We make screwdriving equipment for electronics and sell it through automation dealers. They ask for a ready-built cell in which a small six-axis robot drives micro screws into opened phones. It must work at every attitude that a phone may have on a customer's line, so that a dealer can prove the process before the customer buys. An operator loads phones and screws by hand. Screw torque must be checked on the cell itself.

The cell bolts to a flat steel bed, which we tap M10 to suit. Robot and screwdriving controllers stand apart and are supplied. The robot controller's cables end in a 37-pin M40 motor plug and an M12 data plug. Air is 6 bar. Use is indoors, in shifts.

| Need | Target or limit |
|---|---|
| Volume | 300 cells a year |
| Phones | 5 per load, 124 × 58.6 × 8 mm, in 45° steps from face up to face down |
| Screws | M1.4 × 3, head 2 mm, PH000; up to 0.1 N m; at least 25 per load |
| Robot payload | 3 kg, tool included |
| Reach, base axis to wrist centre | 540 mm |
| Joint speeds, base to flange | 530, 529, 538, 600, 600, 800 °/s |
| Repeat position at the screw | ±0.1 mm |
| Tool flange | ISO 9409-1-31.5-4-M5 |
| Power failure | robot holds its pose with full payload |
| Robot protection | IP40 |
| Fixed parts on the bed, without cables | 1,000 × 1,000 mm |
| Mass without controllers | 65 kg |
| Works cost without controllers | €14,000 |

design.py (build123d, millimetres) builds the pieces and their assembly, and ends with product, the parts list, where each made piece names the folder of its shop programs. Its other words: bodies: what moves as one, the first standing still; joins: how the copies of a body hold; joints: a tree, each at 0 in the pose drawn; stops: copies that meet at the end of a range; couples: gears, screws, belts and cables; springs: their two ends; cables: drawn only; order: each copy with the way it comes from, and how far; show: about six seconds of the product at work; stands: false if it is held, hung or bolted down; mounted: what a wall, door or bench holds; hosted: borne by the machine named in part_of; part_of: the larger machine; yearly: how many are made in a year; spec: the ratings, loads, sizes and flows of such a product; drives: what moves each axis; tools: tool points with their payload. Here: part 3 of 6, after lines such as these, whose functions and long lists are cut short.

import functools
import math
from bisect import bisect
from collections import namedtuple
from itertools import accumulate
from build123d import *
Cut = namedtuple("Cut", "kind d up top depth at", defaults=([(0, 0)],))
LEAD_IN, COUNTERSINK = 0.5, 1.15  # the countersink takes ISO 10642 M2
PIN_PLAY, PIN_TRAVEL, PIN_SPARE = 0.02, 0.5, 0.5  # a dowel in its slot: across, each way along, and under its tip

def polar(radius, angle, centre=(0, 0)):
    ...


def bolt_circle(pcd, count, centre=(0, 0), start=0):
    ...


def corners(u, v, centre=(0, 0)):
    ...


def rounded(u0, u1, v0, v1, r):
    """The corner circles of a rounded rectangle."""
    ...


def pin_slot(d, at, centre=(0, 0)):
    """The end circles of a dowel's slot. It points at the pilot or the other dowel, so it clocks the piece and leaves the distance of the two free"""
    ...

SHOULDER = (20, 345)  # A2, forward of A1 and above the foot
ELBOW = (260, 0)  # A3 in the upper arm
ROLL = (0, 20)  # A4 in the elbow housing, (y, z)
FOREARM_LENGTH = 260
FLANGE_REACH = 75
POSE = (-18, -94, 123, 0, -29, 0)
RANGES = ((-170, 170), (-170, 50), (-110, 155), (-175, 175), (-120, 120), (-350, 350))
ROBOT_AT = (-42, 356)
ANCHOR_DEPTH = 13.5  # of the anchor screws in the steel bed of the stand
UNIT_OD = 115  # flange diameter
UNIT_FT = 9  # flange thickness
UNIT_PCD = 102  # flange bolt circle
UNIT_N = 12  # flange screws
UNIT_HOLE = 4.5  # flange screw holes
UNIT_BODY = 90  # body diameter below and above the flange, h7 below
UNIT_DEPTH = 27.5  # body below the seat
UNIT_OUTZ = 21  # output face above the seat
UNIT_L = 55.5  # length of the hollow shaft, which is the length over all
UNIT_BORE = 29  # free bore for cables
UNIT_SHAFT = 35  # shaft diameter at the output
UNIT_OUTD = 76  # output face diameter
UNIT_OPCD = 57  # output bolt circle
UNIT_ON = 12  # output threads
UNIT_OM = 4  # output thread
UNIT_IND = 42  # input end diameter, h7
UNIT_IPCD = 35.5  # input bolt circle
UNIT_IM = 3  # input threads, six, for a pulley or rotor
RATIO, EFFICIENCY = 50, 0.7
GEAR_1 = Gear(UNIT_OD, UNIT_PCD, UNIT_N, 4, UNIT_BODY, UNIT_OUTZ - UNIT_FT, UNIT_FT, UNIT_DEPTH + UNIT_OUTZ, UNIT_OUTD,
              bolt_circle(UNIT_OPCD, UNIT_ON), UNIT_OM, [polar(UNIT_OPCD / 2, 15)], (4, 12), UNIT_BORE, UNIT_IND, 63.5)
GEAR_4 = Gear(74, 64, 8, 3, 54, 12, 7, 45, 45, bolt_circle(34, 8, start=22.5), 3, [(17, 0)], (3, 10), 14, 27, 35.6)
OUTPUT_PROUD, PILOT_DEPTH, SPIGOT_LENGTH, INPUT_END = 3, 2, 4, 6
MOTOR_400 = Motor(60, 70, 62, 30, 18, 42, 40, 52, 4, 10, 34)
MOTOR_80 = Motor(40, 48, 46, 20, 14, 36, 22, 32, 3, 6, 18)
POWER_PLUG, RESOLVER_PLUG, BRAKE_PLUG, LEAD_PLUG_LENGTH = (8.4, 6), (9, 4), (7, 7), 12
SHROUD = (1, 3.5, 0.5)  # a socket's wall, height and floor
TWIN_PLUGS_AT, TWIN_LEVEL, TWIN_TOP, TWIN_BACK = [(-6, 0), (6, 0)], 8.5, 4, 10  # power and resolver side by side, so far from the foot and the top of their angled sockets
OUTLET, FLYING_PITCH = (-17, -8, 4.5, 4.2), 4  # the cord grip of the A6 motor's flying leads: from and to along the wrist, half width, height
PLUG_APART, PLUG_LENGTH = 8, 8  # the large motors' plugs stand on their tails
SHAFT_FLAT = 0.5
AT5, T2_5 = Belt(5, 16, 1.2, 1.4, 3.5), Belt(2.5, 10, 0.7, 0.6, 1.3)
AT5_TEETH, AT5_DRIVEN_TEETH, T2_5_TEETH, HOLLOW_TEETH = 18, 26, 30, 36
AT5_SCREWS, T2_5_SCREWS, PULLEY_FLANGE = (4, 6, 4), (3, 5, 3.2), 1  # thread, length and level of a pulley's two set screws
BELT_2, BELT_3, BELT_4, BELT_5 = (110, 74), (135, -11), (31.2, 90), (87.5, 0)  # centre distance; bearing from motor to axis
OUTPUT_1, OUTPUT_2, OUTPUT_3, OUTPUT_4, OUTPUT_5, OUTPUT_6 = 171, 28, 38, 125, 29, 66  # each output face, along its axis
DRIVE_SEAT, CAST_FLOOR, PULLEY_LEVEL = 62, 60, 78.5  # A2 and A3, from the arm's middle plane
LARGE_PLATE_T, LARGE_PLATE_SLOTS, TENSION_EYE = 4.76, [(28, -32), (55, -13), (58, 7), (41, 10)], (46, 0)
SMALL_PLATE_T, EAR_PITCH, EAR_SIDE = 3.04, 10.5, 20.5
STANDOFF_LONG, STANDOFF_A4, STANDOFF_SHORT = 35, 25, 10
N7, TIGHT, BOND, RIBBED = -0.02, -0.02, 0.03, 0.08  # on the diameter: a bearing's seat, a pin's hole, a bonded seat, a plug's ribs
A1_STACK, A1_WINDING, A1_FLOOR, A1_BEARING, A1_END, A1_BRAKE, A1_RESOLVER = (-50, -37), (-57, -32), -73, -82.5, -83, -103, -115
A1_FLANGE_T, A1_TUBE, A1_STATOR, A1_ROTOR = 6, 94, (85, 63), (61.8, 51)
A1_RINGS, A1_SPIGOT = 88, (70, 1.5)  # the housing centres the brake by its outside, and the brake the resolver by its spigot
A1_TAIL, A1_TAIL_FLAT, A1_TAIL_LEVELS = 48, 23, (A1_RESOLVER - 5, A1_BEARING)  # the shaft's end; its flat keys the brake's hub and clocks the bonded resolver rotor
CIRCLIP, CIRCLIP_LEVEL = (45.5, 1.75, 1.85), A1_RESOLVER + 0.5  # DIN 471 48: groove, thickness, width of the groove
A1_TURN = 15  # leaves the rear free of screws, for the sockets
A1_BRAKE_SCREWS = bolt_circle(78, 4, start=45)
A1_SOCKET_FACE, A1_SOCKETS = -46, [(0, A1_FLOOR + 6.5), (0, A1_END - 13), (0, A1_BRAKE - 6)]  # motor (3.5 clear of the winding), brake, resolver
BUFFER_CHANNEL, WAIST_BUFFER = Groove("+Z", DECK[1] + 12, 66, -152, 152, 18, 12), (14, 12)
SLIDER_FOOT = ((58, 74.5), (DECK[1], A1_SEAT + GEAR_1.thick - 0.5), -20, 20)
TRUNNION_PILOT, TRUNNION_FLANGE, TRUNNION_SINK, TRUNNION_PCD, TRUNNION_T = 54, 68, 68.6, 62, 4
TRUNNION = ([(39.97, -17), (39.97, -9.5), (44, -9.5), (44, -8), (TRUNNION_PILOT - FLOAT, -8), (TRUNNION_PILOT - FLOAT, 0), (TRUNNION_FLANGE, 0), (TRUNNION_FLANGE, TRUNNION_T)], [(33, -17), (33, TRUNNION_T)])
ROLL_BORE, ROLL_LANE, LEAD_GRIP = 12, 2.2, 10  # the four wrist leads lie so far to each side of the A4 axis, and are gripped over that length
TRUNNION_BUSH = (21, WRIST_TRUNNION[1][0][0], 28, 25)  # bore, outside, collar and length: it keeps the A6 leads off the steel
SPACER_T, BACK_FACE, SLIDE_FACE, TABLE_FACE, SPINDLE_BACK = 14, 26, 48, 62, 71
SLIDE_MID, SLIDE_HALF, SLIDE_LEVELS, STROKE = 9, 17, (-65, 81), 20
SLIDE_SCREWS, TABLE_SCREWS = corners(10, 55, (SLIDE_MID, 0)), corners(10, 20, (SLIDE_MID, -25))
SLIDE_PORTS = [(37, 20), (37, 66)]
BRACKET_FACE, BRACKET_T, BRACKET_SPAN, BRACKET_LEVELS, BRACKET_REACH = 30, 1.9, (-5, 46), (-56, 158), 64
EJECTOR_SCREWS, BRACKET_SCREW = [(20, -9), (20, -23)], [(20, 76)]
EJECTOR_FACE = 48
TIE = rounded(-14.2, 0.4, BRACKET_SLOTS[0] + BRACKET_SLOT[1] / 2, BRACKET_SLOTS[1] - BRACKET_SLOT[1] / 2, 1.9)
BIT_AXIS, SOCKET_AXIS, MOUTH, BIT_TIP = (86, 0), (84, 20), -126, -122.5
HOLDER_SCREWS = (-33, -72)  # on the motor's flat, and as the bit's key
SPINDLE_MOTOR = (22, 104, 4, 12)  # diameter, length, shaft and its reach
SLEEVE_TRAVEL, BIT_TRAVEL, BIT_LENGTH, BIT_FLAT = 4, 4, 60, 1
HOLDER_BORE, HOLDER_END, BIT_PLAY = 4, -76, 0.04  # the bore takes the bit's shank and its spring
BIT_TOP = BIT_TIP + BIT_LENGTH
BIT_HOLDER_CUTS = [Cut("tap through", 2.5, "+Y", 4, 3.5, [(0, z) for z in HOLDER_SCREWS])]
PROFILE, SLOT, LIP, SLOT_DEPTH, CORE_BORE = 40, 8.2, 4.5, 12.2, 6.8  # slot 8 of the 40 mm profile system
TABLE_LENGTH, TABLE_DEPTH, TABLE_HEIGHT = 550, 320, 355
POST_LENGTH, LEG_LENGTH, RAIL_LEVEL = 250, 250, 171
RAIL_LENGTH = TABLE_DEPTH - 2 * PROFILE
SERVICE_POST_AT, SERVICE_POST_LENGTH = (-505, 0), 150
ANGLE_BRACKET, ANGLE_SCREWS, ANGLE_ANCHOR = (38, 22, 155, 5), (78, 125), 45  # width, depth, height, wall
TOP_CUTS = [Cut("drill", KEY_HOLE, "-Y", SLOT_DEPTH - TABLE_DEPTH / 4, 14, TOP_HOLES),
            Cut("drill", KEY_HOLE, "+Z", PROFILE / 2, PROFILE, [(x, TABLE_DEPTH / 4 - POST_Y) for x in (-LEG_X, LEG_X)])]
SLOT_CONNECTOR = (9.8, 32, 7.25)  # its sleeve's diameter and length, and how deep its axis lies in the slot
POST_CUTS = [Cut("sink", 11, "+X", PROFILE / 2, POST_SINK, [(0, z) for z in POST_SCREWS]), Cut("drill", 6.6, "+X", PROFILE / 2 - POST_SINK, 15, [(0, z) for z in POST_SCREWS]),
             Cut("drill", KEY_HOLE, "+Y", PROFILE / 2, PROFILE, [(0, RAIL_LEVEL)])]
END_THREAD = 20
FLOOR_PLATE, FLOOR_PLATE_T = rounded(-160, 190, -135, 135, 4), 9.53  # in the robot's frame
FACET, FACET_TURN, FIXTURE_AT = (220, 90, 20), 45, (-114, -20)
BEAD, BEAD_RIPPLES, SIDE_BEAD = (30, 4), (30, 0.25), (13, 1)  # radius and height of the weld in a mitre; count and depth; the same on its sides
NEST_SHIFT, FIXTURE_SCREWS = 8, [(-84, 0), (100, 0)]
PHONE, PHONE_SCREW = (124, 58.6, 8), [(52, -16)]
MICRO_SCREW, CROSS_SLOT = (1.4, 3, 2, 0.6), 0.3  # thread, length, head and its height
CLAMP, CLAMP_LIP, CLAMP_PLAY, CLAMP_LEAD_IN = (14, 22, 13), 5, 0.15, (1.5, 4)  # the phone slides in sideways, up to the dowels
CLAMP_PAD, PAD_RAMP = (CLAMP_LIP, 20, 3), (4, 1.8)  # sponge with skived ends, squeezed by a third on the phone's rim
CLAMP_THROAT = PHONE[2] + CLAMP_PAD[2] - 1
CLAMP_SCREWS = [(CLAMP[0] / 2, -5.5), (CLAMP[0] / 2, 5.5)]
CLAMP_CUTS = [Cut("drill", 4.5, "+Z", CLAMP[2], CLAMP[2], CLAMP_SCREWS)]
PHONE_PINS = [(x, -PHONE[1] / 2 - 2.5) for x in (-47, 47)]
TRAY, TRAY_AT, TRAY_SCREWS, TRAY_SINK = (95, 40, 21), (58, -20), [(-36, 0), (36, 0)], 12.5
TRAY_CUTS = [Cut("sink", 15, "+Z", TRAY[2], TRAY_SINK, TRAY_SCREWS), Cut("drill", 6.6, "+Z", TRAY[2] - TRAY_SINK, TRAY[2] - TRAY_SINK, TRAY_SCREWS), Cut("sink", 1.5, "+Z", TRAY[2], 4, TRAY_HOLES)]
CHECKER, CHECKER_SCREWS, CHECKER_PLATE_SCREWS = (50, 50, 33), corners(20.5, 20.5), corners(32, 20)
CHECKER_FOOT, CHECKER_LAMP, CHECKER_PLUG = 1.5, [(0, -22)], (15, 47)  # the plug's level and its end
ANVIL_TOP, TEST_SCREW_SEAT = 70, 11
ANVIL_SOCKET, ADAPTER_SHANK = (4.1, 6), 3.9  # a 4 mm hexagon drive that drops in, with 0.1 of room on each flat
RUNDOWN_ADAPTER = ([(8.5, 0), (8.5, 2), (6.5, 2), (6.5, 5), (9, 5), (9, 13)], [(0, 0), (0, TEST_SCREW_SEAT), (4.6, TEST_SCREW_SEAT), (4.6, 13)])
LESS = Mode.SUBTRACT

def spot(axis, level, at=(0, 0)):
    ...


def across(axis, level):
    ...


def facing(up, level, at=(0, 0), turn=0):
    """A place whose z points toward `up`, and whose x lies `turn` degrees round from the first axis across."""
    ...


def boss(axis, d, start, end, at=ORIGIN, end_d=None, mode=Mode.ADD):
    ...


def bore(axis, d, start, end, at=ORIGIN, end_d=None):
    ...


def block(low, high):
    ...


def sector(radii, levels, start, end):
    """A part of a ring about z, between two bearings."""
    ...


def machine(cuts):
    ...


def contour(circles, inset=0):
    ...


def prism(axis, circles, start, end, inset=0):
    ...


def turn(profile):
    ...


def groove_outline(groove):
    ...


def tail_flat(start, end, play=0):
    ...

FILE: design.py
# ================================================================ table and fixture
def profile_section(cells=1):
    """A light slot 8 profile, so many 40 mm cells wide."""
    half, centres = PROFILE / 2, [PROFILE * (k - (cells - 1) / 2) for k in range(cells)]
    groove = [(half + 1, SLOT / 2 + 2), (half - 1, SLOT / 2), (half - LIP, SLOT / 2), (half - LIP, 10), (half - 8.6, 10), (half - SLOT_DEPTH, 5.6)]
    with BuildSketch() as profile:
        RectangleRounded(cells * PROFILE, PROFILE, 4)
        with Locations(*[Location((x, 0), a) for x in centres for a in (90, 270)], Location((centres[0], 0), 180), Location((centres[-1], 0), 0)):
            Polygon(*groove, *[(u, -v) for u, v in groove[::-1]], align=None, mode=LESS)
        with Locations(*[(x, 0) for x in centres]):
            Circle(CORE_BORE / 2, mode=LESS)
        with Locations(*corners(cells * half - 5, half - 5)):
            RectangleRounded(6, 6, 2, mode=LESS)
        for x in centres[1:]:
            with Locations((x - half, 0)):
                Polygon((8, -17), (8, -10), (14, -5), (14, 5), (8, 10), (8, 17), (-8, 17), (-8, 10), (-14, 5), (-14, -5), (-8, -10), (-8, -17), align=None, mode=LESS)
    return profile.sketch


def strut(length, cuts=(), tapped=()):
    with BuildPart() as piece:
        extrude(profile_section(), length, dir=(0, 0, 1))
        machine(cuts)
        for start in tapped:
            bore("Z", 8, start, start + END_THREAD)
    return piece.part


def make_table_top():
    with BuildPart() as top:
        extrude(across("X", -TABLE_LENGTH / 2) * profile_section(4), TABLE_LENGTH, dir=(1, 0, 0))
        machine(TOP_CUTS)
    return top.part


def make_leg():
    return strut(LEG_LENGTH, tapped=[LEG_LENGTH - END_THREAD])


def make_post():
    return strut(POST_LENGTH, POST_CUTS)


def make_rail():
    return strut(RAIL_LENGTH, tapped=[0, RAIL_LENGTH - END_THREAD])


def make_service_post():
    return strut(SERVICE_POST_LENGTH)


def facet_cuts(shift):
    screws = [(shift + side * (PHONE[0] / 2 + CLAMP_PLAY + u), v) for side in (1, -1) for u, v in CLAMP_SCREWS]
    cuts = [Cut("tap", 4, "+Z", FACET[2], 11, screws), Cut("ream", 5 + TIGHT, "+Z", FACET[2], 8, [(shift + u, v) for u, v in PHONE_PINS])]
    return cuts + [Cut("drill", 9, "+Z", FACET[2], FACET[2], FIXTURE_SCREWS)] * (shift > 0)


def facet(square_end):
    """A side of the half octagon, mitred but for the end that lies toward square_end."""
    half, mitre = FACET[0] / 2, FACET[2] * math.tan(math.radians(FACET_TURN / 2))
    with BuildPart() as piece:
        with BuildSketch(Plane.XZ):
            Polygon((-half, 0), (half, 0), (half - mitre * (square_end != 1), FACET[2]), (mitre * (square_end != -1) - half, FACET[2]), align=None)
        extrude(amount=FACET[1] / 2, both=True)
        machine(facet_cuts(square_end * NEST_SHIFT))
    return piece.part


def make_foot_facet():
    return facet(1)


def make_middle_facet():
    return facet(0)


def make_top_facet():
    return facet(-1)


def make_weld_bead():
    """The filler in a mitre, from its inner corner: rippled inside, dressed on both sides."""
    (radius, height), (count, deep), half = BEAD, BEAD_RIPPLES, FACET[1] / 2
    ripples = [(FACET[1] * (k + share) / count - half, height - low) for k in range(count) for share, low in ((0, deep), (0.75, 0))]
    with BuildPart() as bead:
        with BuildSketch(Plane.YZ):
            Polygon((-half, -1), (half, -1), (half, height - deep), *ripples[::-1], align=None)
        revolve(axis=Axis((0, 0, height - radius), (0, 1, 0)))
        Box(radius, FACET[1], 3 * height, mode=Mode.INTERSECT)
        boss("Z", 2 * SIDE_BEAD[0], 1 - FACET[2], 2, [(0, side * (half + SIDE_BEAD[1] - SIDE_BEAD[0])) for side in (1, -1)])
        for side in (1, -1):
            add(Rot(0, side * FACET_TURN / 2, 0) * block((-radius, -half, -2 * radius), (radius, half, 0)), mode=LESS)
    return bead.part


def make_phone_clamp():
    with BuildPart() as clamp:
        with BuildSketch(Plane.XZ):
            Polygon((0, 0), (CLAMP[0], 0), (CLAMP[0], CLAMP[2]), (-CLAMP_LIP, CLAMP[2]), (-CLAMP_LIP, CLAMP_THROAT), (0, CLAMP_THROAT), align=None)
        extrude(amount=CLAMP[1] / 2, both=True)
        with BuildSketch():
            Polygon((0, CLAMP[1] / 2 - CLAMP_LEAD_IN[1]), (CLAMP_LEAD_IN[0], CLAMP[1] / 2), (0, CLAMP[1] / 2), align=None)
            mirror(about=Plane.XZ)
        extrude(amount=CLAMP_THROAT, mode=LESS)
        machine(CLAMP_CUTS)
    return clamp.part


def make_screw_tray():
    with BuildPart() as tray:
        with BuildSketch():
            RectangleRounded(*TRAY[:2], 2)
        extrude(amount=TRAY[2])
        chamfer(tray.faces().sort_by(Axis.Z)[-1].edges(), 0.8)
        machine(TRAY_CUTS)
    return tray.part


# ================================================================ bought: drives
def output_disc(gear):
    return 1.5 * gear.out_m + 4.5


def make_unit_housing():
    up = (Align.CENTER, Align.CENTER, Align.MIN)
    with BuildPart() as case:
        with Locations((0, 0, -UNIT_DEPTH)):
            Cylinder(UNIT_BODY / 2, UNIT_DEPTH + UNIT_OUTZ - OUTPUT_PROUD, align=up)
        chamfer(case.edges().filter_by(GeomType.CIRCLE), 0.8)
        Cylinder(UNIT_OD / 2, UNIT_FT, align=up)
        with Locations((0, 0, UNIT_FT)):
            with PolarLocations(UNIT_PCD / 2, UNIT_N, A1_TURN):
                Hole(UNIT_HOLE / 2, UNIT_FT)
        with BuildSketch(Plane.XY.offset(0.2 * UNIT_DEPTH - UNIT_DEPTH)):  # joint of the input cover
            Circle(UNIT_BODY / 2 + 1)
            Circle(UNIT_BODY / 2 - 0.4, mode=Mode.SUBTRACT)
        extrude(amount=0.5, mode=Mode.SUBTRACT)
        with Locations((0, 0, -UNIT_DEPTH)):
            with PolarLocations(0.43 * UNIT_BODY, 6, start_angle=30):  # sunk screws of the cover
                Cylinder(0.035 * UNIT_BODY, 4, mode=Mode.SUBTRACT)
        with Locations((0, 0, 2)):  # the output turns in here, on its rollers
            Cylinder(UNIT_OUTD / 2 + 0.45, UNIT_OUTZ, align=up, mode=Mode.SUBTRACT)
        Hole(UNIT_SHAFT / 2 + 0.45)
    return case.part


def make_unit_output():
    with BuildPart() as disc:
        with Locations((0, 0, 2.3)):
            Cylinder(UNIT_OUTD / 2, UNIT_OUTZ - 2.3, align=(Align.CENTER, Align.CENTER, Align.MIN))
        chamfer(disc.edges().filter_by(GeomType.CIRCLE), 0.5)
        with Locations((0, 0, UNIT_OUTZ)):
            with PolarLocations(UNIT_OPCD / 2, UNIT_ON):
                Hole(UNIT_OM / 2, 1.5 * UNIT_OM)
            Cylinder(UNIT_SHAFT / 2 + 2.5, 2, mode=Mode.SUBTRACT)  # seat of the shaft's seal
        Hole(UNIT_SHAFT / 2 + 0.45)
        add(prism("Z", pin_slot(GEAR_1.pin[0], *GEAR_1.pin_at), UNIT_OUTZ, UNIT_OUTZ - GEAR_1.pin[1] / 2 - PIN_SPARE), mode=LESS)
    return disc.part


def make_unit_input_shaft():
    low, up = UNIT_OUTZ + 1 - UNIT_L, (Align.CENTER, Align.CENTER, Align.MIN)
    with BuildPart() as shaft:
        with Locations((0, 0, low)):
            Cylinder(UNIT_SHAFT / 2, UNIT_L, align=up)
            Cylinder(UNIT_IND / 2, -UNIT_DEPTH - 0.4 - low, align=up)
        with Locations((0, 0, low)):
            with PolarLocations(UNIT_IPCD / 2, 6):
                Cylinder(UNIT_IM / 2, 9, mode=Mode.SUBTRACT)
        Hole(UNIT_BORE / 2)
        chamfer(shaft.faces().sort_by(Axis.Z)[-1].edges(), 0.5)
    return shaft.part


def make_reducer_housing(gear, rear=()):
    """Circular spline and the outer ring of the crossed roller bearing."""
    with BuildPart() as housing:
        boss("Z", gear.body, OUTPUT_PROUD, gear.length)
        chamfer(housing.edges().filter_by(GeomType.CIRCLE), LEAD_IN)
        boss("Z", gear.flange - 0.04, gear.seat, gear.seat + gear.thick)
        bore("Z", gear.m + 0.5, gear.seat, gear.seat + gear.thick, bolt_circle(gear.pcd, gear.screws))
        bore("Z", gear.out + 5, OUTPUT_PROUD, OUTPUT_PROUD + 3)
        bore("Z", gear.out + 0.1, OUTPUT_PROUD, output_disc(gear) + 0.1)
        bore("Z", gear.cup + 0.4, output_disc(gear) + 0.1, gear.length - 3)
        bore("Z", (gear.bore + 5 if gear.bore else gear.hub) + 0.1, OUTPUT_PROUD, gear.length)
        if rear:
            bore("Z", 3, gear.length - 8, gear.length, rear)
    return housing.part


def make_flexspline(gear, relief=None):
    """The output flange, which is the bearing's inner ring, with the flexspline's cup behind it."""
    disc = output_disc(gear)
    with BuildPart() as output:
        boss("Z", gear.out, 0, disc)
        chamfer(output.edges().filter_by(GeomType.CIRCLE).sort_by(Axis.Z)[0], 0.4)
        if gear.spigot:
            boss("Z", gear.spigot - 0.01, -SPIGOT_LENGTH, 0)
            chamfer(output.edges().filter_by(GeomType.CIRCLE).sort_by(Axis.Z)[0], LEAD_IN)
        boss("Z", 0.7 * gear.cup, disc, disc + 0.4)
        boss("Z", gear.cup, disc + 0.4, gear.length - 3.3)
        bore("Z", gear.cup - 1.2, disc + 1, gear.length)
        bore("Z", gear.out_m, 0, disc - 1.5, gear.out_screws)
        add(prism("Z", pin_slot(gear.pin[0], *gear.pin_at), 0, gear.pin[1] / 2 + PIN_SPARE), mode=LESS)
        if gear.bore:
            bore("Z", gear.bore + 5.1, 0, gear.length)
        if relief:
            bore("Z", relief[0], disc - relief[1], gear.length)
    return output.part


def flatted_shaft(d, start, end, flat):
    boss("Z", d, start, end)
    add(block((d / 2 - SHAFT_FLAT, -d, end - flat), (d, d, end)), mode=LESS)


def make_wave_generator(gear, shaft=0, reach=0):
    """With a hollow shaft, with a stub shaft of that reach, or bored for the motor's shaft."""
    with BuildPart() as wave:
        boss("Z", gear.cup - 1.4, gear.length - 3.3 - gear.cup / 8, gear.length - 3.3)
        if gear.bore:
            boss("Z", gear.bore + 5, 1, gear.length + 1)
            boss("Z", gear.hub, gear.length + 0.3, gear.length + INPUT_END)
            bore("Z", 3, gear.length + 0.3, gear.length + INPUT_END, bolt_circle(gear.hub - 6.5, 6))
            bore("Z", gear.bore, 0, gear.length + INPUT_END)
        else:
            boss("Z", gear.hub, output_disc(gear) + 1.8, gear.length)
            if reach:
                flatted_shaft(shaft, gear.length, reach, reach - gear.length - 0.5)
            else:
                bore("Z", shaft + BOND, 0, gear.length)
                add(block(((shaft + BOND) / 2 - SHAFT_FLAT, -shaft / 2, output_disc(gear) + 1.8), (shaft / 2 + SHAFT_FLAT, shaft / 2, gear.length)))
    return wave.part


def make_ring(inner, outer, start, end):
    with BuildPart() as ring:
        boss("Z", outer, start, end)
        bore("Z", inner, start, end)
    return ring.part


def make_lip_seal(gear):
    return make_ring(gear.out + 0.02, gear.out + 5, OUTPUT_PROUD, OUTPUT_PROUD + 3)


def motor_frame(motor, start, end):
    boss("Z", motor.corners, start, end)
    add(block((-motor.flats / 2, -motor.flats / 2, start), (motor.flats / 2, motor.flats / 2, end)), mode=Mode.INTERSECT)


def motor_length(motor):
    return motor.stator + motor.brake + motor.resolver


def make_stator(motor):
    with BuildPart() as stator:
        motor_frame(motor, -motor.stator, 0)
        boss("Z", motor.pilot, 0, 2.5)
        bore("Z", motor.m, -8, 0, bolt_circle(motor.pcd, 4, start=45))
        bore("Z", motor.flats / 2 + 0.8, 5.7 - motor.stator, -9.7)
        bore("Z", motor.shaft + 0.1, -motor.stator, 3)
    return stator.part


def make_rotor(motor):
    with BuildPart() as rotor:
        flatted_shaft(motor.shaft, 4 - motor_length(motor), motor.reach, motor.reach - 4)
        boss("Z", motor.flats / 2, 6 - motor.stator, -10)
        boss("Z", motor.flats - 12, -motor.stator - 4, -motor.stator - 1)  # brake disc
        boss("Z", motor.resolver_d / 2, 4 - motor_length(motor), -motor.stator - motor.brake - 1)
    return rotor.part


def make_brake(motor):
    with BuildPart() as brake:
        motor_frame(motor, -motor.stator - motor.brake, -motor.stator)
        bore("Z", motor.flats - 10, -motor.stator - 4.3, -motor.stator)
        bore("Z", motor.shaft + 1, -motor.stator - motor.brake, 0)
    return brake.part


def make_resolver(motor):
    with BuildPart() as resolver:
        boss("Z", motor.resolver_d, -motor_length(motor), -motor.stator - motor.brake)
        bore("Z", motor.resolver_d / 2 + 1, 3 - motor_length(motor), 0)
    return resolver.part


def make_motor_plugs(motor):
    """The keyed plugs for power and resolver."""
    with BuildPart() as plugs:
        add(prism("Z", rounded(-8, 8, -16, 16, 2), -motor_length(motor), -motor_length(motor) - 3))
        boss("Z", 14, -motor_length(motor), -motor_length(motor) - PLUG_LENGTH, [(0, -PLUG_APART), (0, PLUG_APART)])
    return plugs.part


def make_lead_plug(size):
    with BuildPart() as plug:
        with Locations((0, 0, SHROUD[2])):
            Box(*size, LEAD_PLUG_LENGTH, align=(Align.CENTER, Align.CENTER, Align.MIN))
        chamfer(plug.edges().filter_by(Axis.Z).group_by(Axis.Y)[0], 1)  # keys it in its socket
        with BuildSketch(Plane.YZ):  # the barb that latches in the socket's wall
            with Locations((size[1] / 2, SHROUD[2])):
                Polygon((0, 0), (0.4, 1.8), (0, 1.8), align=None)
        extrude(amount=1.5, both=True)
    return plug.part


def make_twin_sockets(back=0):
    """Their foot lies toward -y. With a back, they are crimped onto two leads and screwed down through it."""
    wall, height, _ = SHROUD
    half = TWIN_PLUGS_AT[1][0] + RESOLVER_PLUG[0] / 2 + wall
    pockets = [Pos(*at, 0) * make_lead_plug(size) for at, size in zip(TWIN_PLUGS_AT, (POWER_PLUG, RESOLVER_PLUG))]
    with BuildPart() as sockets:
        add(block((-half, -TWIN_LEVEL, -back), (half, TWIN_TOP, height)))
        add(pockets, mode=LESS)
        if back:
            bore("Y", 3.4, -TWIN_LEVEL, TWIN_TOP, [(0, -back / 2)])
    return sockets.part


def make_twin_clamp():
    """Hinged at one end; the screw draws its slit shut on two leads."""
    half = TWIN_PLUGS_AT[1][0] + 4
    with BuildPart() as clamp:
        add(prism("Z", rounded(-half, half, -TWIN_LEVEL, TWIN_TOP, 2), -4, 4))
        bore("Z", THIN_LEAD, -4, 4, TWIN_PLUGS_AT)
        add(block((TWIN_PLUGS_AT[0][0], -0.3, -4), (half, 0.3, 4)), mode=LESS)
        bore("Y", 3.4, -TWIN_LEVEL, TWIN_TOP)
    return clamp.part


def make_lead_outlet():
    start, end, half, height = OUTLET
    with BuildPart() as outlet:
        add(block((start, -half, 0), (end, half, height)))
        fillet(outlet.edges().filter_by(Axis.X).group_by(Axis.Z)[-1], 2)
    return outlet.part


def make_lead_grip():
    """Slit to go round the four wrist leads, and squeezed onto them by the roll sleeve's bore."""
    places = corners(ROLL_LANE, ROLL_LANE)
    with BuildPart() as grip:
        boss("Z", ROLL_BORE + 0.3, -LEAD_GRIP, 0)
        bore("Z", THIN_LEAD, -LEAD_GRIP, 0, places[::2])
        bore("Z", SMALL_LEAD, -LEAD_GRIP, 0, places[1::2])
    return grip.part


def make_trunnion_bush():
    inner, outer, collar, length = TRUNNION_BUSH
    with BuildPart() as bush:
        boss("Z", outer + RIBBED, -length, 0)
        boss("Z", collar, 0, 1)
        bore("Z", inner, -length, 1)
        fillet(bush.edges().filter_by(GeomType.CIRCLE).group_by(SortBy.RADIUS)[0], 1)
    return bush.part


def ring_socket(at, size):
    """On the rear of the A1 brake or resolver."""
    (wall, height, _), place = SHROUD, facing("-X", A1_SOCKET_FACE, at, 180)
    u, v = (side / 2 + wall for side in size)
    add(place * block((-u, -v, -4), (u, v, height)))
    add(place * make_lead_plug(size), mode=LESS)


def make_frameless_stator():
    with BuildPart() as stator:
        boss("Z", A1_STATOR[0], *A1_STACK)
        boss("Z", A1_STATOR[0] - 5, *A1_WINDING)
        bore("Z", A1_STATOR[1], A1_END, 0)
    return stator.part


def make_hollow_brake():
    with BuildPart() as brake:
        boss("Z", A1_RINGS, A1_BRAKE, A1_END)
        bore("Z", 56, A1_BRAKE, A1_END)
        bore("Z", 72, A1_END - 7.2, A1_END - 2.8)
        bore("Z", A1_SPIGOT[0], A1_BRAKE, A1_BRAKE + A1_SPIGOT[1] + 0.5)
        bore("Z", 3.4, A1_BRAKE, A1_END, A1_BRAKE_SCREWS)
        ring_socket(A1_SOCKETS[1], BRAKE_PLUG)
    return brake.part


def keyed_hub(d, start, end):
    boss("Z", d, start, end)
    bore("Z", A1_TAIL, start, end)
    add(tail_flat(start, end, 0.02))


def make_brake_disc():
    """With the hub on whose splines it floats."""
    with BuildPart() as disc:
        boss("Z", 70, A1_END - 7, A1_END - 3)
        keyed_hub(55, A1_BRAKE - 1, A1_TAIL_LEVELS[1])
    return disc.part


def make_resolver_stator():
    with BuildPart() as stator:
        boss("Z", A1_RINGS, A1_RESOLVER, A1_BRAKE)
        boss("Z", A1_SPIGOT[0] - 0.02, A1_BRAKE, A1_BRAKE + A1_SPIGOT[1])
        bore("Z", 60, A1_RESOLVER, A1_END)
        bore("Z", 3.4, A1_RESOLVER, A1_BRAKE, A1_BRAKE_SCREWS)
        ring_socket(A1_SOCKETS[2], RESOLVER_PLUG)
    return stator.part


def make_resolver_rotor():
    with BuildPart() as rotor:
        keyed_hub(59, CIRCLIP_LEVEL, A1_BRAKE - 1)
    return rotor.part


def make_circlip():
    groove, thick, _ = CIRCLIP
    with BuildPart() as clip:
        with BuildSketch():
            with Locations((0, 1.2)):
                Circle(groove / 2 + 3.8)
            with Locations((0, -groove / 2 - 3)):
                RectangleRounded(13, 7.4, 2)
                Rectangle(2, 10, mode=LESS)
                with GridLocations(7, 0, 2, 1):
                    Circle(1.25, mode=LESS)
            Circle(groove / 2, mode=LESS)
        extrude(amount=-thick)
    return clip.part


def pitch_radius(belt, teeth):
    return belt.pitch * teeth / math.tau


def toothed_width(belt):
    return belt.width + 1 + 2 * PULLEY_FLANGE


def tooth_profile(belt):
    """A belt's tooth: along the belt from its middle, and inward."""
    root, tip = belt.root / 2, belt.root / 2 - 0.4 * belt.tooth
    return [(-root, 0), (-tip, belt.tooth), (tip, belt.tooth), (root, 0)]


def toothed_rim(belt, teeth, start, flanges=()):
    """flanges: 0 for one on the inner end, 1 for one on the outer. A belt's two pulleys have one of each between them."""
    tip = pitch_radius(belt, teeth) - belt.back / 2
    with BuildSketch(across("Z", start)) as rim:
        Circle(tip)
        with PolarLocations(tip, teeth):
            Polygon(*[(-1.1 * deep, -1.05 * along) for along, deep in tooth_profile(belt)], align=None, mode=LESS)
    extrude(rim.sketch, toothed_width(belt), dir=(0, 0, 1))
    for end in flanges:
        level = start + end * (toothed_width(belt) - PULLEY_FLANGE)
        boss("Z", 2 * tip + 3, level, level + PULLEY_FLANGE)


def make_pulley(belt, teeth, set_screws, shaft, flanges=()):
    with BuildPart() as pulley:
        toothed_rim(belt, teeth, 0, flanges)
        bore("Z", shaft, 0, 30)
        for axis in "XY":
            bore(axis, set_screws[0], 0, pitch_radius(belt, teeth), [(0, set_screws[2])])
    return pulley.part


A4_MOTOR_FACE = OUTPUT_4 - GEAR_4.length - STANDOFF_A4 - SMALL_PLATE_T
SMALL_PULLEY_GAP = 6  # from the motor's face: the flange runs 1.3 above the button heads of the motor's screws
HOLLOW_PULLEY_LENGTH = OUTPUT_4 - GEAR_4.length - INPUT_END - A4_MOTOR_FACE - SMALL_PULLEY_GAP


def make_hollow_pulley():
    with BuildPart() as pulley:
        boss("Z", GEAR_4.hub + 4, -PILOT_DEPTH, HOLLOW_PULLEY_LENGTH - toothed_width(T2_5) + PULLEY_FLANGE)
        toothed_rim(T2_5, HOLLOW_TEETH, HOLLOW_PULLEY_LENGTH - toothed_width(T2_5))
        bore("Z", GEAR_4.hub + 0.02, -PILOT_DEPTH, 0)
        bore("Z", GEAR_4.bore + 1, 0, 30)
        bore("Z", 3.2, 0, 30, bolt_circle(GEAR_4.hub - 6.5, 3))
    return pulley.part


def make_belt(belt, teeth, span):
    """Round a pulley at the origin and one at x = span."""
    wheels = [(x, 0, pitch_radius(belt, n)) for x, n in zip((0, span), teeth)]
    line = contour(wheels)
    count, first, inside = round(line.length / belt.pitch), line.param_at_point((-wheels[0][2], 0, 0)), []
    for k in range(count):
        for along, deep in tooth_profile(belt):
            at = (first + (k + along / belt.pitch) / count) % 1
            inside.append(line.position_at(at) + Vector(0, 0, 1).cross(line.tangent_at(at)) * (belt.back / 2 + deep))
    with BuildPart() as loop:
        extrude(Face(contour(wheels, -belt.back / 2), [Wire.make_polygon(inside)]), belt.width / 2, dir=(0, 0, 1), both=True)
    return loop.part


def make_inner_ring(size):
    return make_ring(size[0], size[0] + 0.35 * (size[1] - size[0]), 0, size[2])


def make_outer_ring(size):
    """With its balls and shields."""
    with BuildPart() as ring:
        add(make_ring(size[1] - 0.35 * (size[1] - size[0]), size[1], 0, size[2]))
        add(make_ring(size[0] + 0.35 * (size[1] - size[0]) + 0.06, size[1], 0.3, size[2] - 0.3))
    return ring.part


def make_o_ring(inner, cord):
    with BuildPart() as ring:
        Torus((inner + cord) / 2, cord / 2)
    return ring.part


# ================================================================ bought: fasteners and fittings
CAP_HEADS = {2: (3.8, 1.5), 3: (5.5, 2.5), 4: (7, 3), 5: (8.5, 4), 6: (10, 5), 8: (13, 6), 10: (16, 8)}  # ISO 4762: head, key
BUTTON_HEADS = {3: (5.7, 1.65, 2), 5: (9.5, 2.75, 3), 8: (14, 4.4, 5)}  # ISO 7380: head, height, key
WASHERS = {6: (6.4, 12, 1.6), 8: (8.4, 16, 1.6), 10: (10.5, 20, 2)}  # ISO 7089
NUT_M4, WAVE_WASHER_M4 = (7, 3.2), (4.3, 9, 0.5)  # ISO 4032, DIN 137
TERMINAL = (8, 0.75, 3.3, 7, 17)  # ring, its thickness, barrel, start and end of the sleeve


def hexagon(flats, start, end, mode=Mode.ADD):
    with BuildSketch(across("Z", start)) as sketch:
        RegularPolygon(flats / 2, 6, major_radius=False)
    extrude(sketch.sketch, end - start, dir=(0, 0, 1), mode=mode)


def make_cap_screw(d, length):
    with BuildPart() as screw:
        boss("Z", CAP_HEADS[d][0], 0, d)
        boss("Z", d, -length, 0)
        hexagon(CAP_HEADS[d][1], 0.45 * d, d, LESS)
    return screw.part


def make_button_screw(d, length):
    head, height, key = BUTTON_HEADS[d]
    with BuildPart() as screw:
        with BuildSketch(Plane.XZ):
            with BuildLine():
                Polyline((0.22 * head, height), (0, height), (0, -length), (d / 2, -length), (d / 2, 0), (head / 2, 0), (head / 2, 0.15 * height))
                ThreePointArc((head / 2, 0.15 * height), (0.39 * head, 0.66 * height), (0.22 * head, height))
            make_face()
        revolve(axis=Axis.Z)
        hexagon(key, 0.35 * height, height, LESS)
    return screw.part


def make_countersunk_screw(d, length):
    with BuildPart() as screw:
        boss("Z", 2.24 * d, 0, -0.62 * d, end_d=d)
        boss("Z", d, -length, 0)
        hexagon(0.65 * d, -d / 2, 0, LESS)
    return screw.part


def make_micro_screw():
    d, length, head, height = MICRO_SCREW
    with BuildPart() as screw:
        boss("Z", head, 0, height)
        boss("Z", d, -length, 0)
        with BuildSketch(across("Z", height)):
            Rectangle(1.2, CROSS_SLOT)
            Rectangle(CROSS_SLOT, 1.2)
        extrude(amount=-0.4, mode=LESS)
    return screw.part


def make_nut():
    with BuildPart() as nut:
        hexagon(NUT_M4[0], 0, NUT_M4[1])
        bore("Z", 4, 0, NUT_M4[1])
    return nut.part


def make_ring_terminal():
    ring, thick, barrel, neck, _ = TERMINAL
    with BuildPart() as terminal:
        boss("Z", ring, 0, thick)
        add(block((0, -1.4, 0), (neck - 0.2, 1.4, thick)))
        bore("Z", 4.3, 0, thick)
        boss("X", barrel, neck - 0.8, neck + 4, [(0, barrel / 2 + 0.01)])
        bore("X", barrel - 2 * thick, neck - 0.8, neck + 4, [(0, barrel / 2 + 0.01)])
    return terminal.part

def make_terminal_sleeve():
    _, _, barrel, neck, reach = TERMINAL
    with BuildPart() as sleeve:
        boss("X", barrel + 1, neck, reach, [(0, barrel / 2)])
        bore("X", barrel + 0.06, neck, reach, [(0, barrel / 2)])
    return sleeve.part


def make_set_screw(d, length):
    with BuildPart() as screw:
        boss("Z", d, -length, 0)
        hexagon(d / 2, -d / 2, 0, LESS)
    return screw.part


def make_washer(d):
    return make_ring(*WASHERS[d][:2], 0, WASHERS[d][2])


def make_pin(d, length):
    with BuildPart() as pin:
        boss("Z", d, 0, length)
        chamfer(pin.edges().filter_by(GeomType.CIRCLE), 0.4)
    return pin.part


def make_standoff(length, stud=6):
    with BuildPart() as standoff:
        hexagon(5.5, 0, length)
        if stud:
            boss("Z", 3, -stud, 0)
        bore("Z", 3, max(length - 8, 1) if stud else 0, length)
    return standoff.part


def make_slot_nut(d):
    with BuildPart() as nut:
        with BuildSketch(across("X", -11)):
            Polygon((-6.75, 0), (-6.75, -4), (-4.35, -6.4), (4.35, -6.4), (6.75, -4), (6.75, 0), (3.9, 0), (3.9, 1.2), (-3.9, 1.2), (-3.9, 0), align=None)
        extrude(amount=22)
        bore("Z", d, -7, 2)
    return nut.part


def make_slot_connector():
    """Sleeve, screw and nut in one; the sleeve lies in a strut's slot from its end, at z = 0, and the nut in the slot of its neighbour"""
    d, length, _ = SLOT_CONNECTOR
    with BuildPart() as connector:
        boss("Z", d, 0, length)
        boss("Z", 8.5, length, length + 6)
        hexagon(5, length + 2.5, length + 6, LESS)
        boss("Z", 6, -LIP, 0)
        add(block((-5, -6.75, -LIP - 4), (5, 6.75, -LIP)))
    return connector.part


def make_clamp_pad():
    (width, length, thick), (run, rise) = CLAMP_PAD, PAD_RAMP
    half = [(length / 2 - run, -thick), (length / 2, rise - thick), (length / 2, 0)]
    with BuildPart() as pad:
        with BuildSketch(Plane.YZ):
            Polygon(*half, *[(-y, z) for y, z in half[::-1]], align=None)
        extrude(amount=-width)
    return pad.part


def make_groove_buffer(groove):
    """Fills the round end of a stop groove."""
    with BuildPart() as buffer:
        Cylinder((groove.width - BOND) / 2, groove.depth, 180, align=(Align.CENTER, Align.MIN, Align.MAX))
    return buffer.part


def make_waist_buffer():
    """A straight strip as it lies in its channel, squeezed between the slider and the channel's round end."""
    (width, height), radius = WAIST_BUFFER, BUFFER_CHANNEL.radius
    end = BUFFER_CHANNEL.end + math.degrees((BUFFER_CHANNEL.width - width) / 2 / radius)
    with BuildPart() as buffer:
        extrude(groove_outline(BUFFER_CHANNEL._replace(face=0, start=0, end=end, width=width)), height / 2, both=True)
        add(sector(SLIDER_FOOT[0], (-height, height), *SLIDER_FOOT[2:]), mode=LESS)
    return buffer.part


def make_hole_plug(size):
    with BuildPart() as plug:
        boss("Z", size[1], 0, 1.5)
        add(make_ring(size[0] - 3, size[0] + 0.3, -3.5, 0))
    return plug.part


def make_socket(size, panel, poles=4):
    """A panel socket with its collar on z = 0 and its nut behind a panel of that thickness."""
    hole, collar, reach = size
    with BuildPart() as socket:
        boss("Z", hole, -panel - 4, reach)
        hexagon(collar * 0.87, 0, 3)
        bore("Z", min(hole - 3, 0.85 * hole), 4, reach)
        boss("Z", hole / 8, 4, reach - 2, bolt_circle(hole / 2.4, poles))
    return socket.part


def make_cable_plug(size):
    hole, _, reach = size
    with BuildPart() as plug:
        boss("Z", hole + 4, 4, reach + 4)
        boss("Z", hole + 2, reach + 4, 3 * reach, end_d=hole - 3)
        bore("Z", hole, 4, reach)
    return plug.part


def make_harness_holder(size):
    """The leads run through it along x."""
    middle, width, height = size
    window = rounded(-width / 2, width / 2, middle - height / 2, middle + height / 2, 2)
    with BuildPart() as holder:
        add(prism("X", window, -3, 3, -2))
        hexagon(5.5, 0, middle - height / 2)
        boss("Z", 3, -4, 0)
        add(prism("X", window, -3, 3), mode=LESS)
    return holder.part


def make_socket_nut(size):
    with BuildPart() as nut:
        hexagon(size[1] * 0.87, -3, 0)
        bore("Z", size[0], -3, 0)
    return nut.part


def make_end_cap(cells):
    with BuildPart() as cap:
        with BuildSketch():
            RectangleRounded(cells * PROFILE, PROFILE, 4)
        extrude(amount=4)
        fillet(cap.faces().sort_by(Axis.Z)[-1].edges(), 1.5)
        boss("Z", CORE_BORE + RIBBED, -10, 0, [(PROFILE * (k - (cells - 1) / 2), 0) for k in range(cells)])
    return cap.part


def make_floor_bracket():
    """Its back lies on x = 0, and its foot reaches toward +x."""
    width, depth, height, wall = ANGLE_BRACKET
    with BuildPart() as bracket:
        add(prism("Z", rounded(0, depth, -width / 2, width / 2, 2), 0, height))
        add(prism("X", rounded(4 - width / 2, width / 2 - 4, 14, height - 6, 4), wall, depth), mode=LESS)
        add(prism("Z", rounded(0, ANGLE_ANCHOR + 18, -width / 2, width / 2, 2), 0, 10))
        bore("X", 9, 0, wall, [(0, z) for z in ANGLE_SCREWS])
        bore("Z", 11, 0, 10, [(ANGLE_ANCHOR, 0)])
    return bracket.part


def make_push_in_elbow():
    """M5 for 4 mm tube, which goes in from +x."""
    with BuildPart() as elbow:
        boss("Z", 5, -4, 0)
        hexagon(8, 0, 5)
        boss("Z", 7.6, 5, 12)
        boss("X", 9, -4.5, 15, [(0, 12)])
        boss("X", 10, 15, 17, [(0, 12)])
        bore("X", 4, -2, 17, [(0, 12)])
        bore("Z", 2.5, -4, 12)
    return elbow.part


# ================================================================ bought: tool and table
SLIDE_BORE = (37, SLIDE_MID)


def make_slide_body():
    low, high = SLIDE_LEVELS
    with BuildPart() as slide:
        add(prism("Z", rounded(BACK_FACE, SLIDE_FACE - 0.5, SLIDE_MID - SLIDE_HALF, SLIDE_MID + SLIDE_HALF, 1.5), low, high))
        with BuildSketch(across("Z", low)):  # guide rail
            with Locations((SLIDE_FACE + 2, SLIDE_MID)):
                Polygon((-2.5, -5), (4, -8), (4, 8), (-2.5, 5), align=None)
        extrude(amount=high - low)
        for side in (1, -1):  # sensor grooves
            add(block((43, SLIDE_MID + side * SLIDE_HALF - 3, low), (45, SLIDE_MID + side * SLIDE_HALF + 3, high)), mode=LESS)
        bore("Z", 10, 28, 36 + STROKE, [SLIDE_BORE])
        bore("Z", 5.1, 40, high, [SLIDE_BORE])
        bore("X", 4, BACK_FACE, BACK_FACE + 10, SLIDE_SCREWS)
        bore("Y", 5, SLIDE_MID - SLIDE_HALF, SLIDE_MID - SLIDE_HALF + 6, SLIDE_PORTS)
    return slide.part


def make_slide_table():
    low, high = SLIDE_LEVELS[0] + 3, SLIDE_LEVELS[1] + 1
    with BuildPart() as table:
        add(prism("Z", rounded(SLIDE_FACE, TABLE_FACE, SLIDE_MID - SLIDE_HALF, SLIDE_MID + SLIDE_HALF, 1), low, high))
        with BuildSketch(across("Z", low)):
            with Locations((SLIDE_FACE + 2, SLIDE_MID)):
                Polygon((-2.5, -5.05), (4.05, -8.08), (4.05, 8.08), (-2.5, 5.05), align=None)
        extrude(amount=high - low, mode=LESS)
        add(prism("Z", rounded(BACK_FACE + 2, TABLE_FACE, SLIDE_MID - SLIDE_HALF, SLIDE_MID + SLIDE_HALF, 1), high, high + 8))  # yoke
        bore("Z", 4, high + 3, high + 8, corners(10, 10, (45, SLIDE_MID)))
        boss("Z", 5, 30, high, [SLIDE_BORE])
        boss("Z", 9.9, 28, 36, [SLIDE_BORE])
        bore("X", 4, TABLE_FACE - 7.5, TABLE_FACE, TABLE_SCREWS)
        flank = SLIDE_MID + SLIDE_HALF
        add(block((SLIDE_FACE, flank - 1, -51), (TABLE_FACE, flank, -26)), mode=LESS)  # the seat and threads for a stroke adjuster
        bore("Y", 3, flank - 4, flank, [(55, -31), (55, -39)])
    return table.part


def make_spindle_motor():
    d, length, shaft, _ = SPINDLE_MOTOR
    with BuildPart() as motor:
        boss("Z", d - 0.04, 0, length)
        bore("Z", shaft + 0.1, 0, 20)
        bore("Z", 12.4, 7.9, 20.1)
        bore("Z", 8, length - 0.6, length)
    return motor.part


def make_spindle_shaft():
    _, _, d, reach = SPINDLE_MOTOR
    with BuildPart() as shaft:
        boss("Z", d - 0.01, -reach, 10)
        boss("Z", 12, 8, 20)
        add(block((-d, d / 2 - SHAFT_FLAT, -reach), (d, d, -2)), mode=LESS)
    return shaft.part


def make_bit():
    key, half = HOLDER_SCREWS[1], BIT_HOLDER_CUTS[0].d / 2
    with BuildPart() as bit:
        boss("Z", HOLDER_BORE - BIT_PLAY, HOLDER_END, BIT_TOP)
        boss("Z", 2.96, -86, HOLDER_END)
        boss("Z", 2.96, -86, -88, end_d=1.4)
        boss("Z", 1.4, BIT_TIP + 1.5, -88)
        boss("Z", 1.4, BIT_TIP + 1.5, BIT_TIP, end_d=1)
        with BuildSketch(across("Z", BIT_TIP)):  # four flutes leave the cross
            with GridLocations(0.97 + CROSS_SLOT, 0.97 + CROSS_SLOT, 2, 2):
                Rectangle(1, 1)
        extrude(amount=0.8, mode=LESS)
        add(block((-2, BIT_FLAT, key - half - BIT_TRAVEL), (2, 2, key + half)), mode=LESS)  # the flat takes the torque and ends the travel
    return bit.part


def make_spindle_socket():
    with BuildPart() as socket:
        boss("Z", 12, -6, 0)
        boss("Z", 17, 0, 10)
    return socket.part


def make_spindle_plug():
    with BuildPart() as plug:
        boss("Z", 17, 10, 31)
        for level in (11, 20):  # knurled rings
            boss("Z", 18.5, level, level + 6)
    return plug.part


def make_plug_boot():
    with BuildPart() as boot:
        boss("Z", 16, 31, 41)
        boss("Z", 13, 41, 68, end_d=10)
    return boot.part


def make_lamp():
    with BuildPart() as lamp:
        boss("Z", 3, 0, 5.1)
        fillet(lamp.edges().sort_by(Axis.Z)[-1], 1.4)
        boss("Z", 3.8, 0, 1)
        add([block((x, -0.25, -4), (x + 0.5, 0.25, 0)) for x in (-1.5, 1)])
    return lamp.part


EJECTOR_BACK = BRACKET_FACE + BRACKET_T
EJECTOR_MID = 40
EJECTOR_SPAN, EJECTOR_PORT, EJECTOR_PLUGS = (-3, 47), -20, ((38, 82), (17, 40), (3, 40))
TAG, BUNDLE_LANES = (28, 8, 2), [(7, 0, 4), (0.5, 5, 2), (-4, 5, 2), (-4, -5, 2), (0.5, -5, 2)]  # the lines on the outside of the bundle


def make_ejector():
    with BuildPart() as ejector:
        add(prism("Z", rounded(*EJECTOR_SPAN, EJECTOR_BACK, EJECTOR_FACE, 1), -29, -5))
        bore("Y", 3.4, EJECTOR_BACK, EJECTOR_FACE, EJECTOR_SCREWS)
        for x in EJECTOR_SPAN:
            bore("X", 5, x - 6, x + 6, [(EJECTOR_MID, EJECTOR_PORT)])
        bore("X", 3.5, EJECTOR_SPAN[1] - 2, EJECTOR_SPAN[1], [(EJECTOR_MID, -11)])  # blow-off throttle
        add(facing("+Y", EJECTOR_FACE, (1, EJECTOR_SCREWS[1][1])) * make_cap_screw(3, 3))  # holds the nozzle's block
    return ejector.part


def make_ejector_valves():
    with BuildPart() as valves:
        add(prism("Z", rounded(*EJECTOR_SPAN, EJECTOR_BACK, EJECTOR_FACE, 1), -5, 9))
        for span in ((-3, 8), (9, 27)):
            add(prism("Z", rounded(*span, EJECTOR_BACK + 1, EJECTOR_FACE - 0.5, 1), 9, 27))
        for x, top in EJECTOR_PLUGS[1:]:
            boss("Z", 8, 27, top, [(x, EJECTOR_MID)])
            boss("Z", 11, 30, top - 1, [(x, EJECTOR_MID)])  # gland nut
        boss("Y", 2.5, EJECTOR_FACE, EJECTOR_FACE + 0.6, [(18, 6)])  # manual override
    return valves.part


def make_vacuum_switch():
    x, top = EJECTOR_PLUGS[0]
    with BuildPart() as switch:
        add(prism("Z", rounded(29, EJECTOR_SPAN[1], EJECTOR_BACK + 1, EJECTOR_FACE - 0.5, 2), 9, 43))
        boss("Z", 8, 43, 49, [(x, EJECTOR_MID)])
        boss("Z", 10, 49, 57, [(x, EJECTOR_MID)])  # coupling nut
        bore("X", 5, EJECTOR_SPAN[1] - 1.5, EJECTOR_SPAN[1], [(EJECTOR_MID, 24)])  # set-point screw
    return switch.part


def make_switch_plug():
    x, top = EJECTOR_PLUGS[0]
    with BuildPart() as plug:
        boss("Z", 9, 57, top, [(x, EJECTOR_MID)], 6.5)
        for level in range(top - 14, top, 3):  # ribs of the bend relief
            boss("Z", 8.8, level, level + 1.5, [(x, EJECTOR_MID)])
    return plug.part


def make_filter_bowl():
    with BuildPart() as bowl:
        add(prism("Z", rounded(15, EJECTOR_SPAN[1] - 1, EJECTOR_BACK + 0.5, EJECTOR_FACE - 0.5, 6), -49, -29))
    return bowl.part


def make_cable_tie():
    with BuildPart() as tie:
        add(prism("Z", TIE, -1.8, 1.8, -1))
        add(block((0.6, 46, -2.6), (5, 51, 2.6)))
        add(prism("Z", TIE, -2, 2), mode=LESS)
        add(block((-1, 45.7, -2), (2, 45.9, 2)), mode=LESS)  # where the strap enters its head
    return tie.part


def make_bundle_tie():
    with BuildPart() as tie:
        add(prism("Z", BUNDLE_LANES, -1.8, 1.8, -1))
        add(block((-4, 7.2, -2.6), (1, 11.6, 2.6)))
        add(prism("Z", BUNDLE_LANES, -2, 2), mode=LESS)
    return tie.part


def make_cable_tag():
    """Clipped on a 4 mm lead that runs along z."""
    length, width, thick = TAG
    with BuildPart() as tag:
        add(prism("X", rounded(-width / 2, width / 2, -length / 2, length / 2, 1), 2.4, 2.4 + thick))
        add(make_ring(4, 6, -5, 5))
    return tag.part


def make_checker():
    half, height = CHECKER[0] / 2, CHECKER[2]
    with BuildPart() as checker:
        add(prism("Z", rounded(-half, half, -half, half, 3), CHECKER_FOOT, height))
        boss("Z", 35, height, height + 17)
        fillet([e for e in checker.edges().filter_by(GeomType.CIRCLE).group_by(Axis.Z)[1] if e.radius > 3], 2)
        boss("Z", 35, height + 17, ANVIL_TOP - 1, end_d=25)
        with BuildSketch(across("Z", height), mode=Mode.PRIVATE) as wide:
            with Locations((0, half)):
                Rectangle(32, 8)
        with BuildSketch(across("Z", height - 5), mode=Mode.PRIVATE) as narrow:
            with Locations((0, half + 2.5)):
                Rectangle(28, 3)
        bevel = Solid.make_loft([wide.sketch.wire(), narrow.sketch.wire()], ruled=True)
        with PolarLocations(0, 4):
            add(bevel, mode=LESS)
        bore("Z", 20, ANVIL_TOP - 11, ANVIL_TOP)
        bore("Z", 3.4, 0, height, CHECKER_SCREWS)
        bore("Z", 6.2, height - 1, height, CHECKER_SCREWS)
        bore("Z", 4, height - 6, height, CHECKER_LAMP)
    return checker.part


def make_checker_anvil():
    with BuildPart() as anvil:
        boss("Z", 20, ANVIL_TOP - 11, ANVIL_TOP)
        hexagon(ANVIL_SOCKET[0], ANVIL_TOP - ANVIL_SOCKET[1], ANVIL_TOP, LESS)
        bore("Z", 3, ANVIL_TOP - 1, ANVIL_TOP, bolt_circle(14.5, 4, start=45))
    return anvil.part


def make_rundown_adapter():
    """Stands in the anvil's hexagon; the bit tightens the test screw in its top."""
    with BuildPart() as adapter:
        turn(RUNDOWN_ADAPTER)
        hexagon(ADAPTER_SHANK, 0.5 - ANVIL_SOCKET[1], 0)
        bore("Z", MICRO_SCREW[0], TEST_SCREW_SEAT - 4, TEST_SCREW_SEAT)
    return adapter.part


def make_checker_plug():
    (level, end), half = CHECKER_PLUG, CHECKER[1] / 2
    with BuildPart() as plug:
        boss("Y", 14, half, end - 8, [(0, level)])
        boss("Y", 12, end - 8, end, [(0, level)], 9)
    return plug.part


def make_checker_lamp():
    with BuildPart() as lamp:
        boss("Z", 4, CHECKER[2] - 6, CHECKER[2], CHECKER_LAMP)
    return lamp.part


def make_phone_shell():
    outline = rounded(-PHONE[0] / 2, PHONE[0] / 2, -PHONE[1] / 2, PHONE[1] / 2, 9)
    with BuildPart() as phone:
        add(prism("Z", outline, 0, PHONE[2]))
        add(prism("Z", outline, 3, PHONE[2], 1.4), mode=LESS)
        add(prism("Y", rounded(-6, 10, 3, 5.6, 1.2), -PHONE[1] / 2, 0.5 - PHONE[1] / 2), mode=LESS)  # card slot
    return phone.part


def make_phone_works():
    """Battery, logic board, camera and speaker."""
    with BuildPart() as works:
        add(prism("Z", rounded(-PHONE[0] / 2, PHONE[0] / 2, -PHONE[1] / 2, PHONE[1] / 2, 9), 3, 5, 1.4))
        for x0, x1, y0, y1, top in ((-44, 46, -7, 26, 7.4), (-32, -6, -25, -11, 6.4), (18, 44, -25, -11, 6.4), (48, 58, -4, 20, 7), (-57, -47, -22, -11, 7), (-57, -47, 2, 20, 6.2)):
            add(block((x0, y0, 5), (x1, y1, top)))
        bore("Z", MICRO_SCREW[0], 0, PHONE[2], PHONE_SCREW)
    return works.part


def make_phone_shields():
    with BuildPart() as shields:
        for x0, x1, y0 in ((-45, -34, -25), (-3, 15, -26), (47, 56, -21), (-45, 56, -10)):
            add(block((x0, y0, 5), (x1, -8.5, 7)))
        bore("Z", MICRO_SCREW[0], 0, PHONE[2], PHONE_SCREW)
    return shields.part


# ================================================================ where each copy sits, what it moves with, and when it is fitted
FLOOR = Pos(0, 0, ANCHOR_DEPTH)
BASE = FLOOR * Pos(*ROBOT_AT, FLOOR_PLATE_T) * Rot(0, 0, -90)
COLUMN = BASE * Rot(0, 0, -POSE[0])
UPPER_ARM = COLUMN * Pos(spot("Y", 0, SHOULDER)) * Rot(0, POSE[1], 0)
ELBOW_HOUSING = UPPER_ARM * Pos(spot("Y", 0, ELBOW)) * Rot(0, POSE[2], 0)
FOREARM = ELBOW_HOUSING * Pos(spot("X", FOREARM_LENGTH, ROLL)) * Rot(-POSE[3], 0, 0)
WRIST = FOREARM * Rot(0, POSE[4], 0)
TOOL = WRIST * Pos(FLANGE_REACH, 0, 0) * Rot(-POSE[5], 0, 0)
FRAMES = {"cell": BASE, "column": COLUMN, "upper arm": UPPER_ARM, "elbow": ELBOW_HOUSING, "forearm": FOREARM, "wrist": WRIST, "tool": TOOL, "spindle": TOOL}
PLACES, BODIES, JOINS, JOINTS, COUPLES, GROUPS = {}, {"cell": []}, [], [], [], []


def way(place, local=(0, 0, 1)):
    return [round(v, 6) for v in (place * Pos(local)).position - place.position]


def point(place, local=(0, 0, 0)):
    return [round(v, 4) for v in (place * Pos(local)).position]


def copy_of(piece, on, place):
    PLACES.setdefault(piece, []).append(place)
    BODIES.setdefault(on, []).append(last(piece))
    return last(piece)


def last(piece):
    return f"{piece}-{len(PLACES[piece])}"


def put(piece, on, *places, along=(0, 0, 1), travel=40, join=None):
    """A step of the assembly: copies that come in against `along`, in their own frame. join: the copy that holds them, and how."""
    names = [copy_of(piece, on, place) for place in places]
    JOINS.extend([name, *join] for name in names if join)
    return {"put": names, "from": way(places[0], along), "travel": travel}


def unit(*parts, along=(0, 0, 1), travel=80):
    return {"put": [copy_of(*part) for part in parts], "from": way(parts[0][2], along), "travel": travel}


def aside(name, steps, toward, travel):
    GROUPS.append(name)
    name = f"{name} {GROUPS.count(name)}"
    return [{"group": name, "steps": steps}, {"put": ["@" + name], "from": toward, "travel": travel}]


def screws(size, on, frame, up, level, at, kind="Screw"):
    return put(f"{kind} {size}", on, *[frame * facing(up, level, p) for p in at], travel=float(size.partition("x")[2]) + 2)


def washered(size, frame, level, at, kind="Screw"):
    d = int(size[1:].partition("x")[0])
    return [put(f"Washer M{d}", "cell", *[frame * Pos(*p, level) for p in at], travel=15), screws(size, "cell", frame, "+Z", level + WASHERS[d][2], at, kind)]


def hinge(name, on, moves, place, sense=1, **more):
    JOINTS.append({"name": name, "type": "hinge", "on": on, "moves": moves, "at": point(place), "axis": way(place, (0, 0, sense)), **more})


def reducer(n, fixed, driven, place, output_place, sense, turn=0):
    """The strain wave unit of axis n, with the axis itself and the hinge of its wave generator."""
    hinge(f"A{n}", fixed, driven, place, sense, range=[end - POSE[n - 1] for end in RANGES[n - 1]])
    hinge(f"A{n} input", fixed, f"A{n} input", place, sense)
    COUPLES.append({"follows": f"A{n} input", "drive": f"A{n}", "ratio": -RATIO, "between": [f"A{n} wave generator-1", f"A{n} flexspline-1"], "unit": True})
    seal = [(f"A{n} lip seal", fixed, place)] if n > 1 else []
    return unit((f"A{n} circular spline", fixed, place), *seal, (f"A{n} flexspline", driven, output_place), (f"A{n} wave generator", f"A{n} input", place * Rot(0, 0, turn)), along=(0, 0, 1 if n % 2 else -1))


def output_pin(gear, on, up, level, holder):
    """Pressed into the bare link on the bench, so that no press force passes a reducer's bearing."""
    d, length = gear.pin
    return put(f"Dowel {d}x{length}", on, FRAMES[on] * facing(up, level, *gear.pin_at) * Pos(0, 0, -length / 2), join=(holder, "press"))


def tail_sockets(motor, turn):
    """The angled sockets on an 80 W motor's tail; they open toward that bearing."""
    return motor * Rot(0, 0, turn) * facing("+X", -LEAD_PLUG_LENGTH / 2, (0, -motor_length(MOTOR_80) - TWIN_LEVEL), 180)


def servomotor(size, fixed, turning, place, ends=None):
    """ends: what its leads come to, and where, if not the plugs on its tail."""
    kind, at = ends or ("plugs", place)
    return unit(*[(f"{size} motor {part}", turning if part == "rotor" else fixed, place) for part in ("stator", "rotor", "brake", "resolver")], (f"{size} motor {kind}", fixed, at))


def plug_in(on, sockets, holder):
    """Each plug is lowered in front of its socket and pushed home."""
    path = [way(sockets, (0, 0, 5)), way(sockets, (0, 40, 0))]
    return [put(plug, on, sockets * Pos(*at, 0), join=(holder, "snap")) | {"path": path} for plug, at in zip(("Power plug", "Resolver plug"), TWIN_PLUGS_AT)]


def stop_pin(stop, on, face, holder, side=1):
    """Pressed in from that side of the face which it stands out of."""
    d, length = stop.pin
    return put(f"Stop pin {d}x{length}", on, face * Pos(0, 0, stop.proud - length), along=(0, 0, side), travel=60, join=(holder, "press"))


def pulley(piece, on, place, set_screws, shaft):
    d, length, level = set_screws
    return [put(piece, on, place), *[screws(f"M{d}x{length}", on, place, up, shaft / 2 - flat + length, [(0, level)], "Set screw") | {"travel": 20} for up, flat in (("+X", SHAFT_FLAT), ("+Y", 0))]]


def belted_reducer(n, fixed, driven, place, output_place, level):
    """A reducer that gets its pulley on the bench, so far from its output face."""
    wheel, set_screws, shaft = ("Driven pulley T2.5", T2_5_SCREWS, MOTOR_80.shaft) if n == 5 else ("Driven pulley AT5", AT5_SCREWS, MOTOR_400.shaft)
    turn = -{2: BELT_2, 3: BELT_3, 5: BELT_5}[n][1]
    gear = reducer(n, fixed, driven, place, output_place, 1, turn)
    return aside(f"A{n} reducer", [gear, *pulley(wheel, f"A{n} input", place * Pos(0, 0, level) * Rot(0, 0, turn), set_screws, shaft)], gear["from"], 100)


def belt_drive(n, on, size, face, sense, sockets=None):
    """Motor, plate and pulley of axis n, built on the bench; x of `face` points from the motor to the axis. Gives these steps, and that of the belt."""
    large = size != "80 W"
    motor, plate, thick, belt, set_screws, gap = (MOTOR_400, "Large motor plate", LARGE_PLATE_T, AT5, AT5_SCREWS, PULLEY_LEVEL - DRIVE_SEAT) if large else (MOTOR_80, "Small motor plate", SMALL_PLATE_T, T2_5, T2_5_SCREWS, SMALL_PULLEY_GAP)
    wheel, screw, head = ("Pulley AT5", "M4x10", "Screw") if large else ("Pulley T2.5", "M3x8", "Button screw")
    driven = last("Driven pulley AT5" if large else "Hollow pulley" if n == 4 else "Driven pulley T2.5")
    steps = [servomotor(size, on, f"A{n} motor", face, sockets and ("sockets", sockets)), put(plate, on, face), screws(screw, on, face, "+Z", thick, bolt_circle(motor.pcd, 4, start=45), head),
             *pulley(wheel, f"A{n} motor", face * Pos(0, 0, gap), set_screws, motor.shaft)]
    hinge(f"A{n} motor", on, f"A{n} motor", face, sense)
    loop = copy_of(f"A{n} belt", on, face * Pos(0, 0, gap + toothed_width(belt) / 2))
    COUPLES.append({"follows": f"A{n} motor", "drive": f"A{n} input", "between": [last(wheel), driven], "belt": loop})
    return steps, {"put": [loop], "in_place": "wound"}  # an endless belt, slipped on before the plate's screws are tightened


def bearing(size, outer, inner, place, housing, along=(0, 0, 1), travel=60):
    step = unit((f"Bearing {size} outer ring", outer, place), (f"Bearing {size} inner ring", inner, place), along=along, travel=travel)
    JOINS.append([step["put"][0], housing, "press"])
    return step


def trunnion(on, frame, seat, at, inside, housing):
    """The ball bearing opposite a reducer, and its hollow trunnion."""
    place = frame * facing("-Y", -seat, at)
    return [bearing(6808, inside, on, place * Pos(0, 0, TRUNNION[0][0][1]), housing), put("Trunnion", on, place, travel=60), screws("M3x10", on, place, "+Z", TRUNNION_T, bolt_circle(TRUNNION_PCD, 6))]


def buffered(piece, on, frame, groove, buffer):
    """A link with a buffer in each end of its stop groove."""
    ends = [frame * facing(groove.up, groove.face, polar(groove.radius, end), end + turn) for end, turn in ((groove.start, 180), (groove.end, 0))]
    return [put(piece, on, frame), put(buffer, on, *ends, travel=20, join=(last(piece), "glue"))]
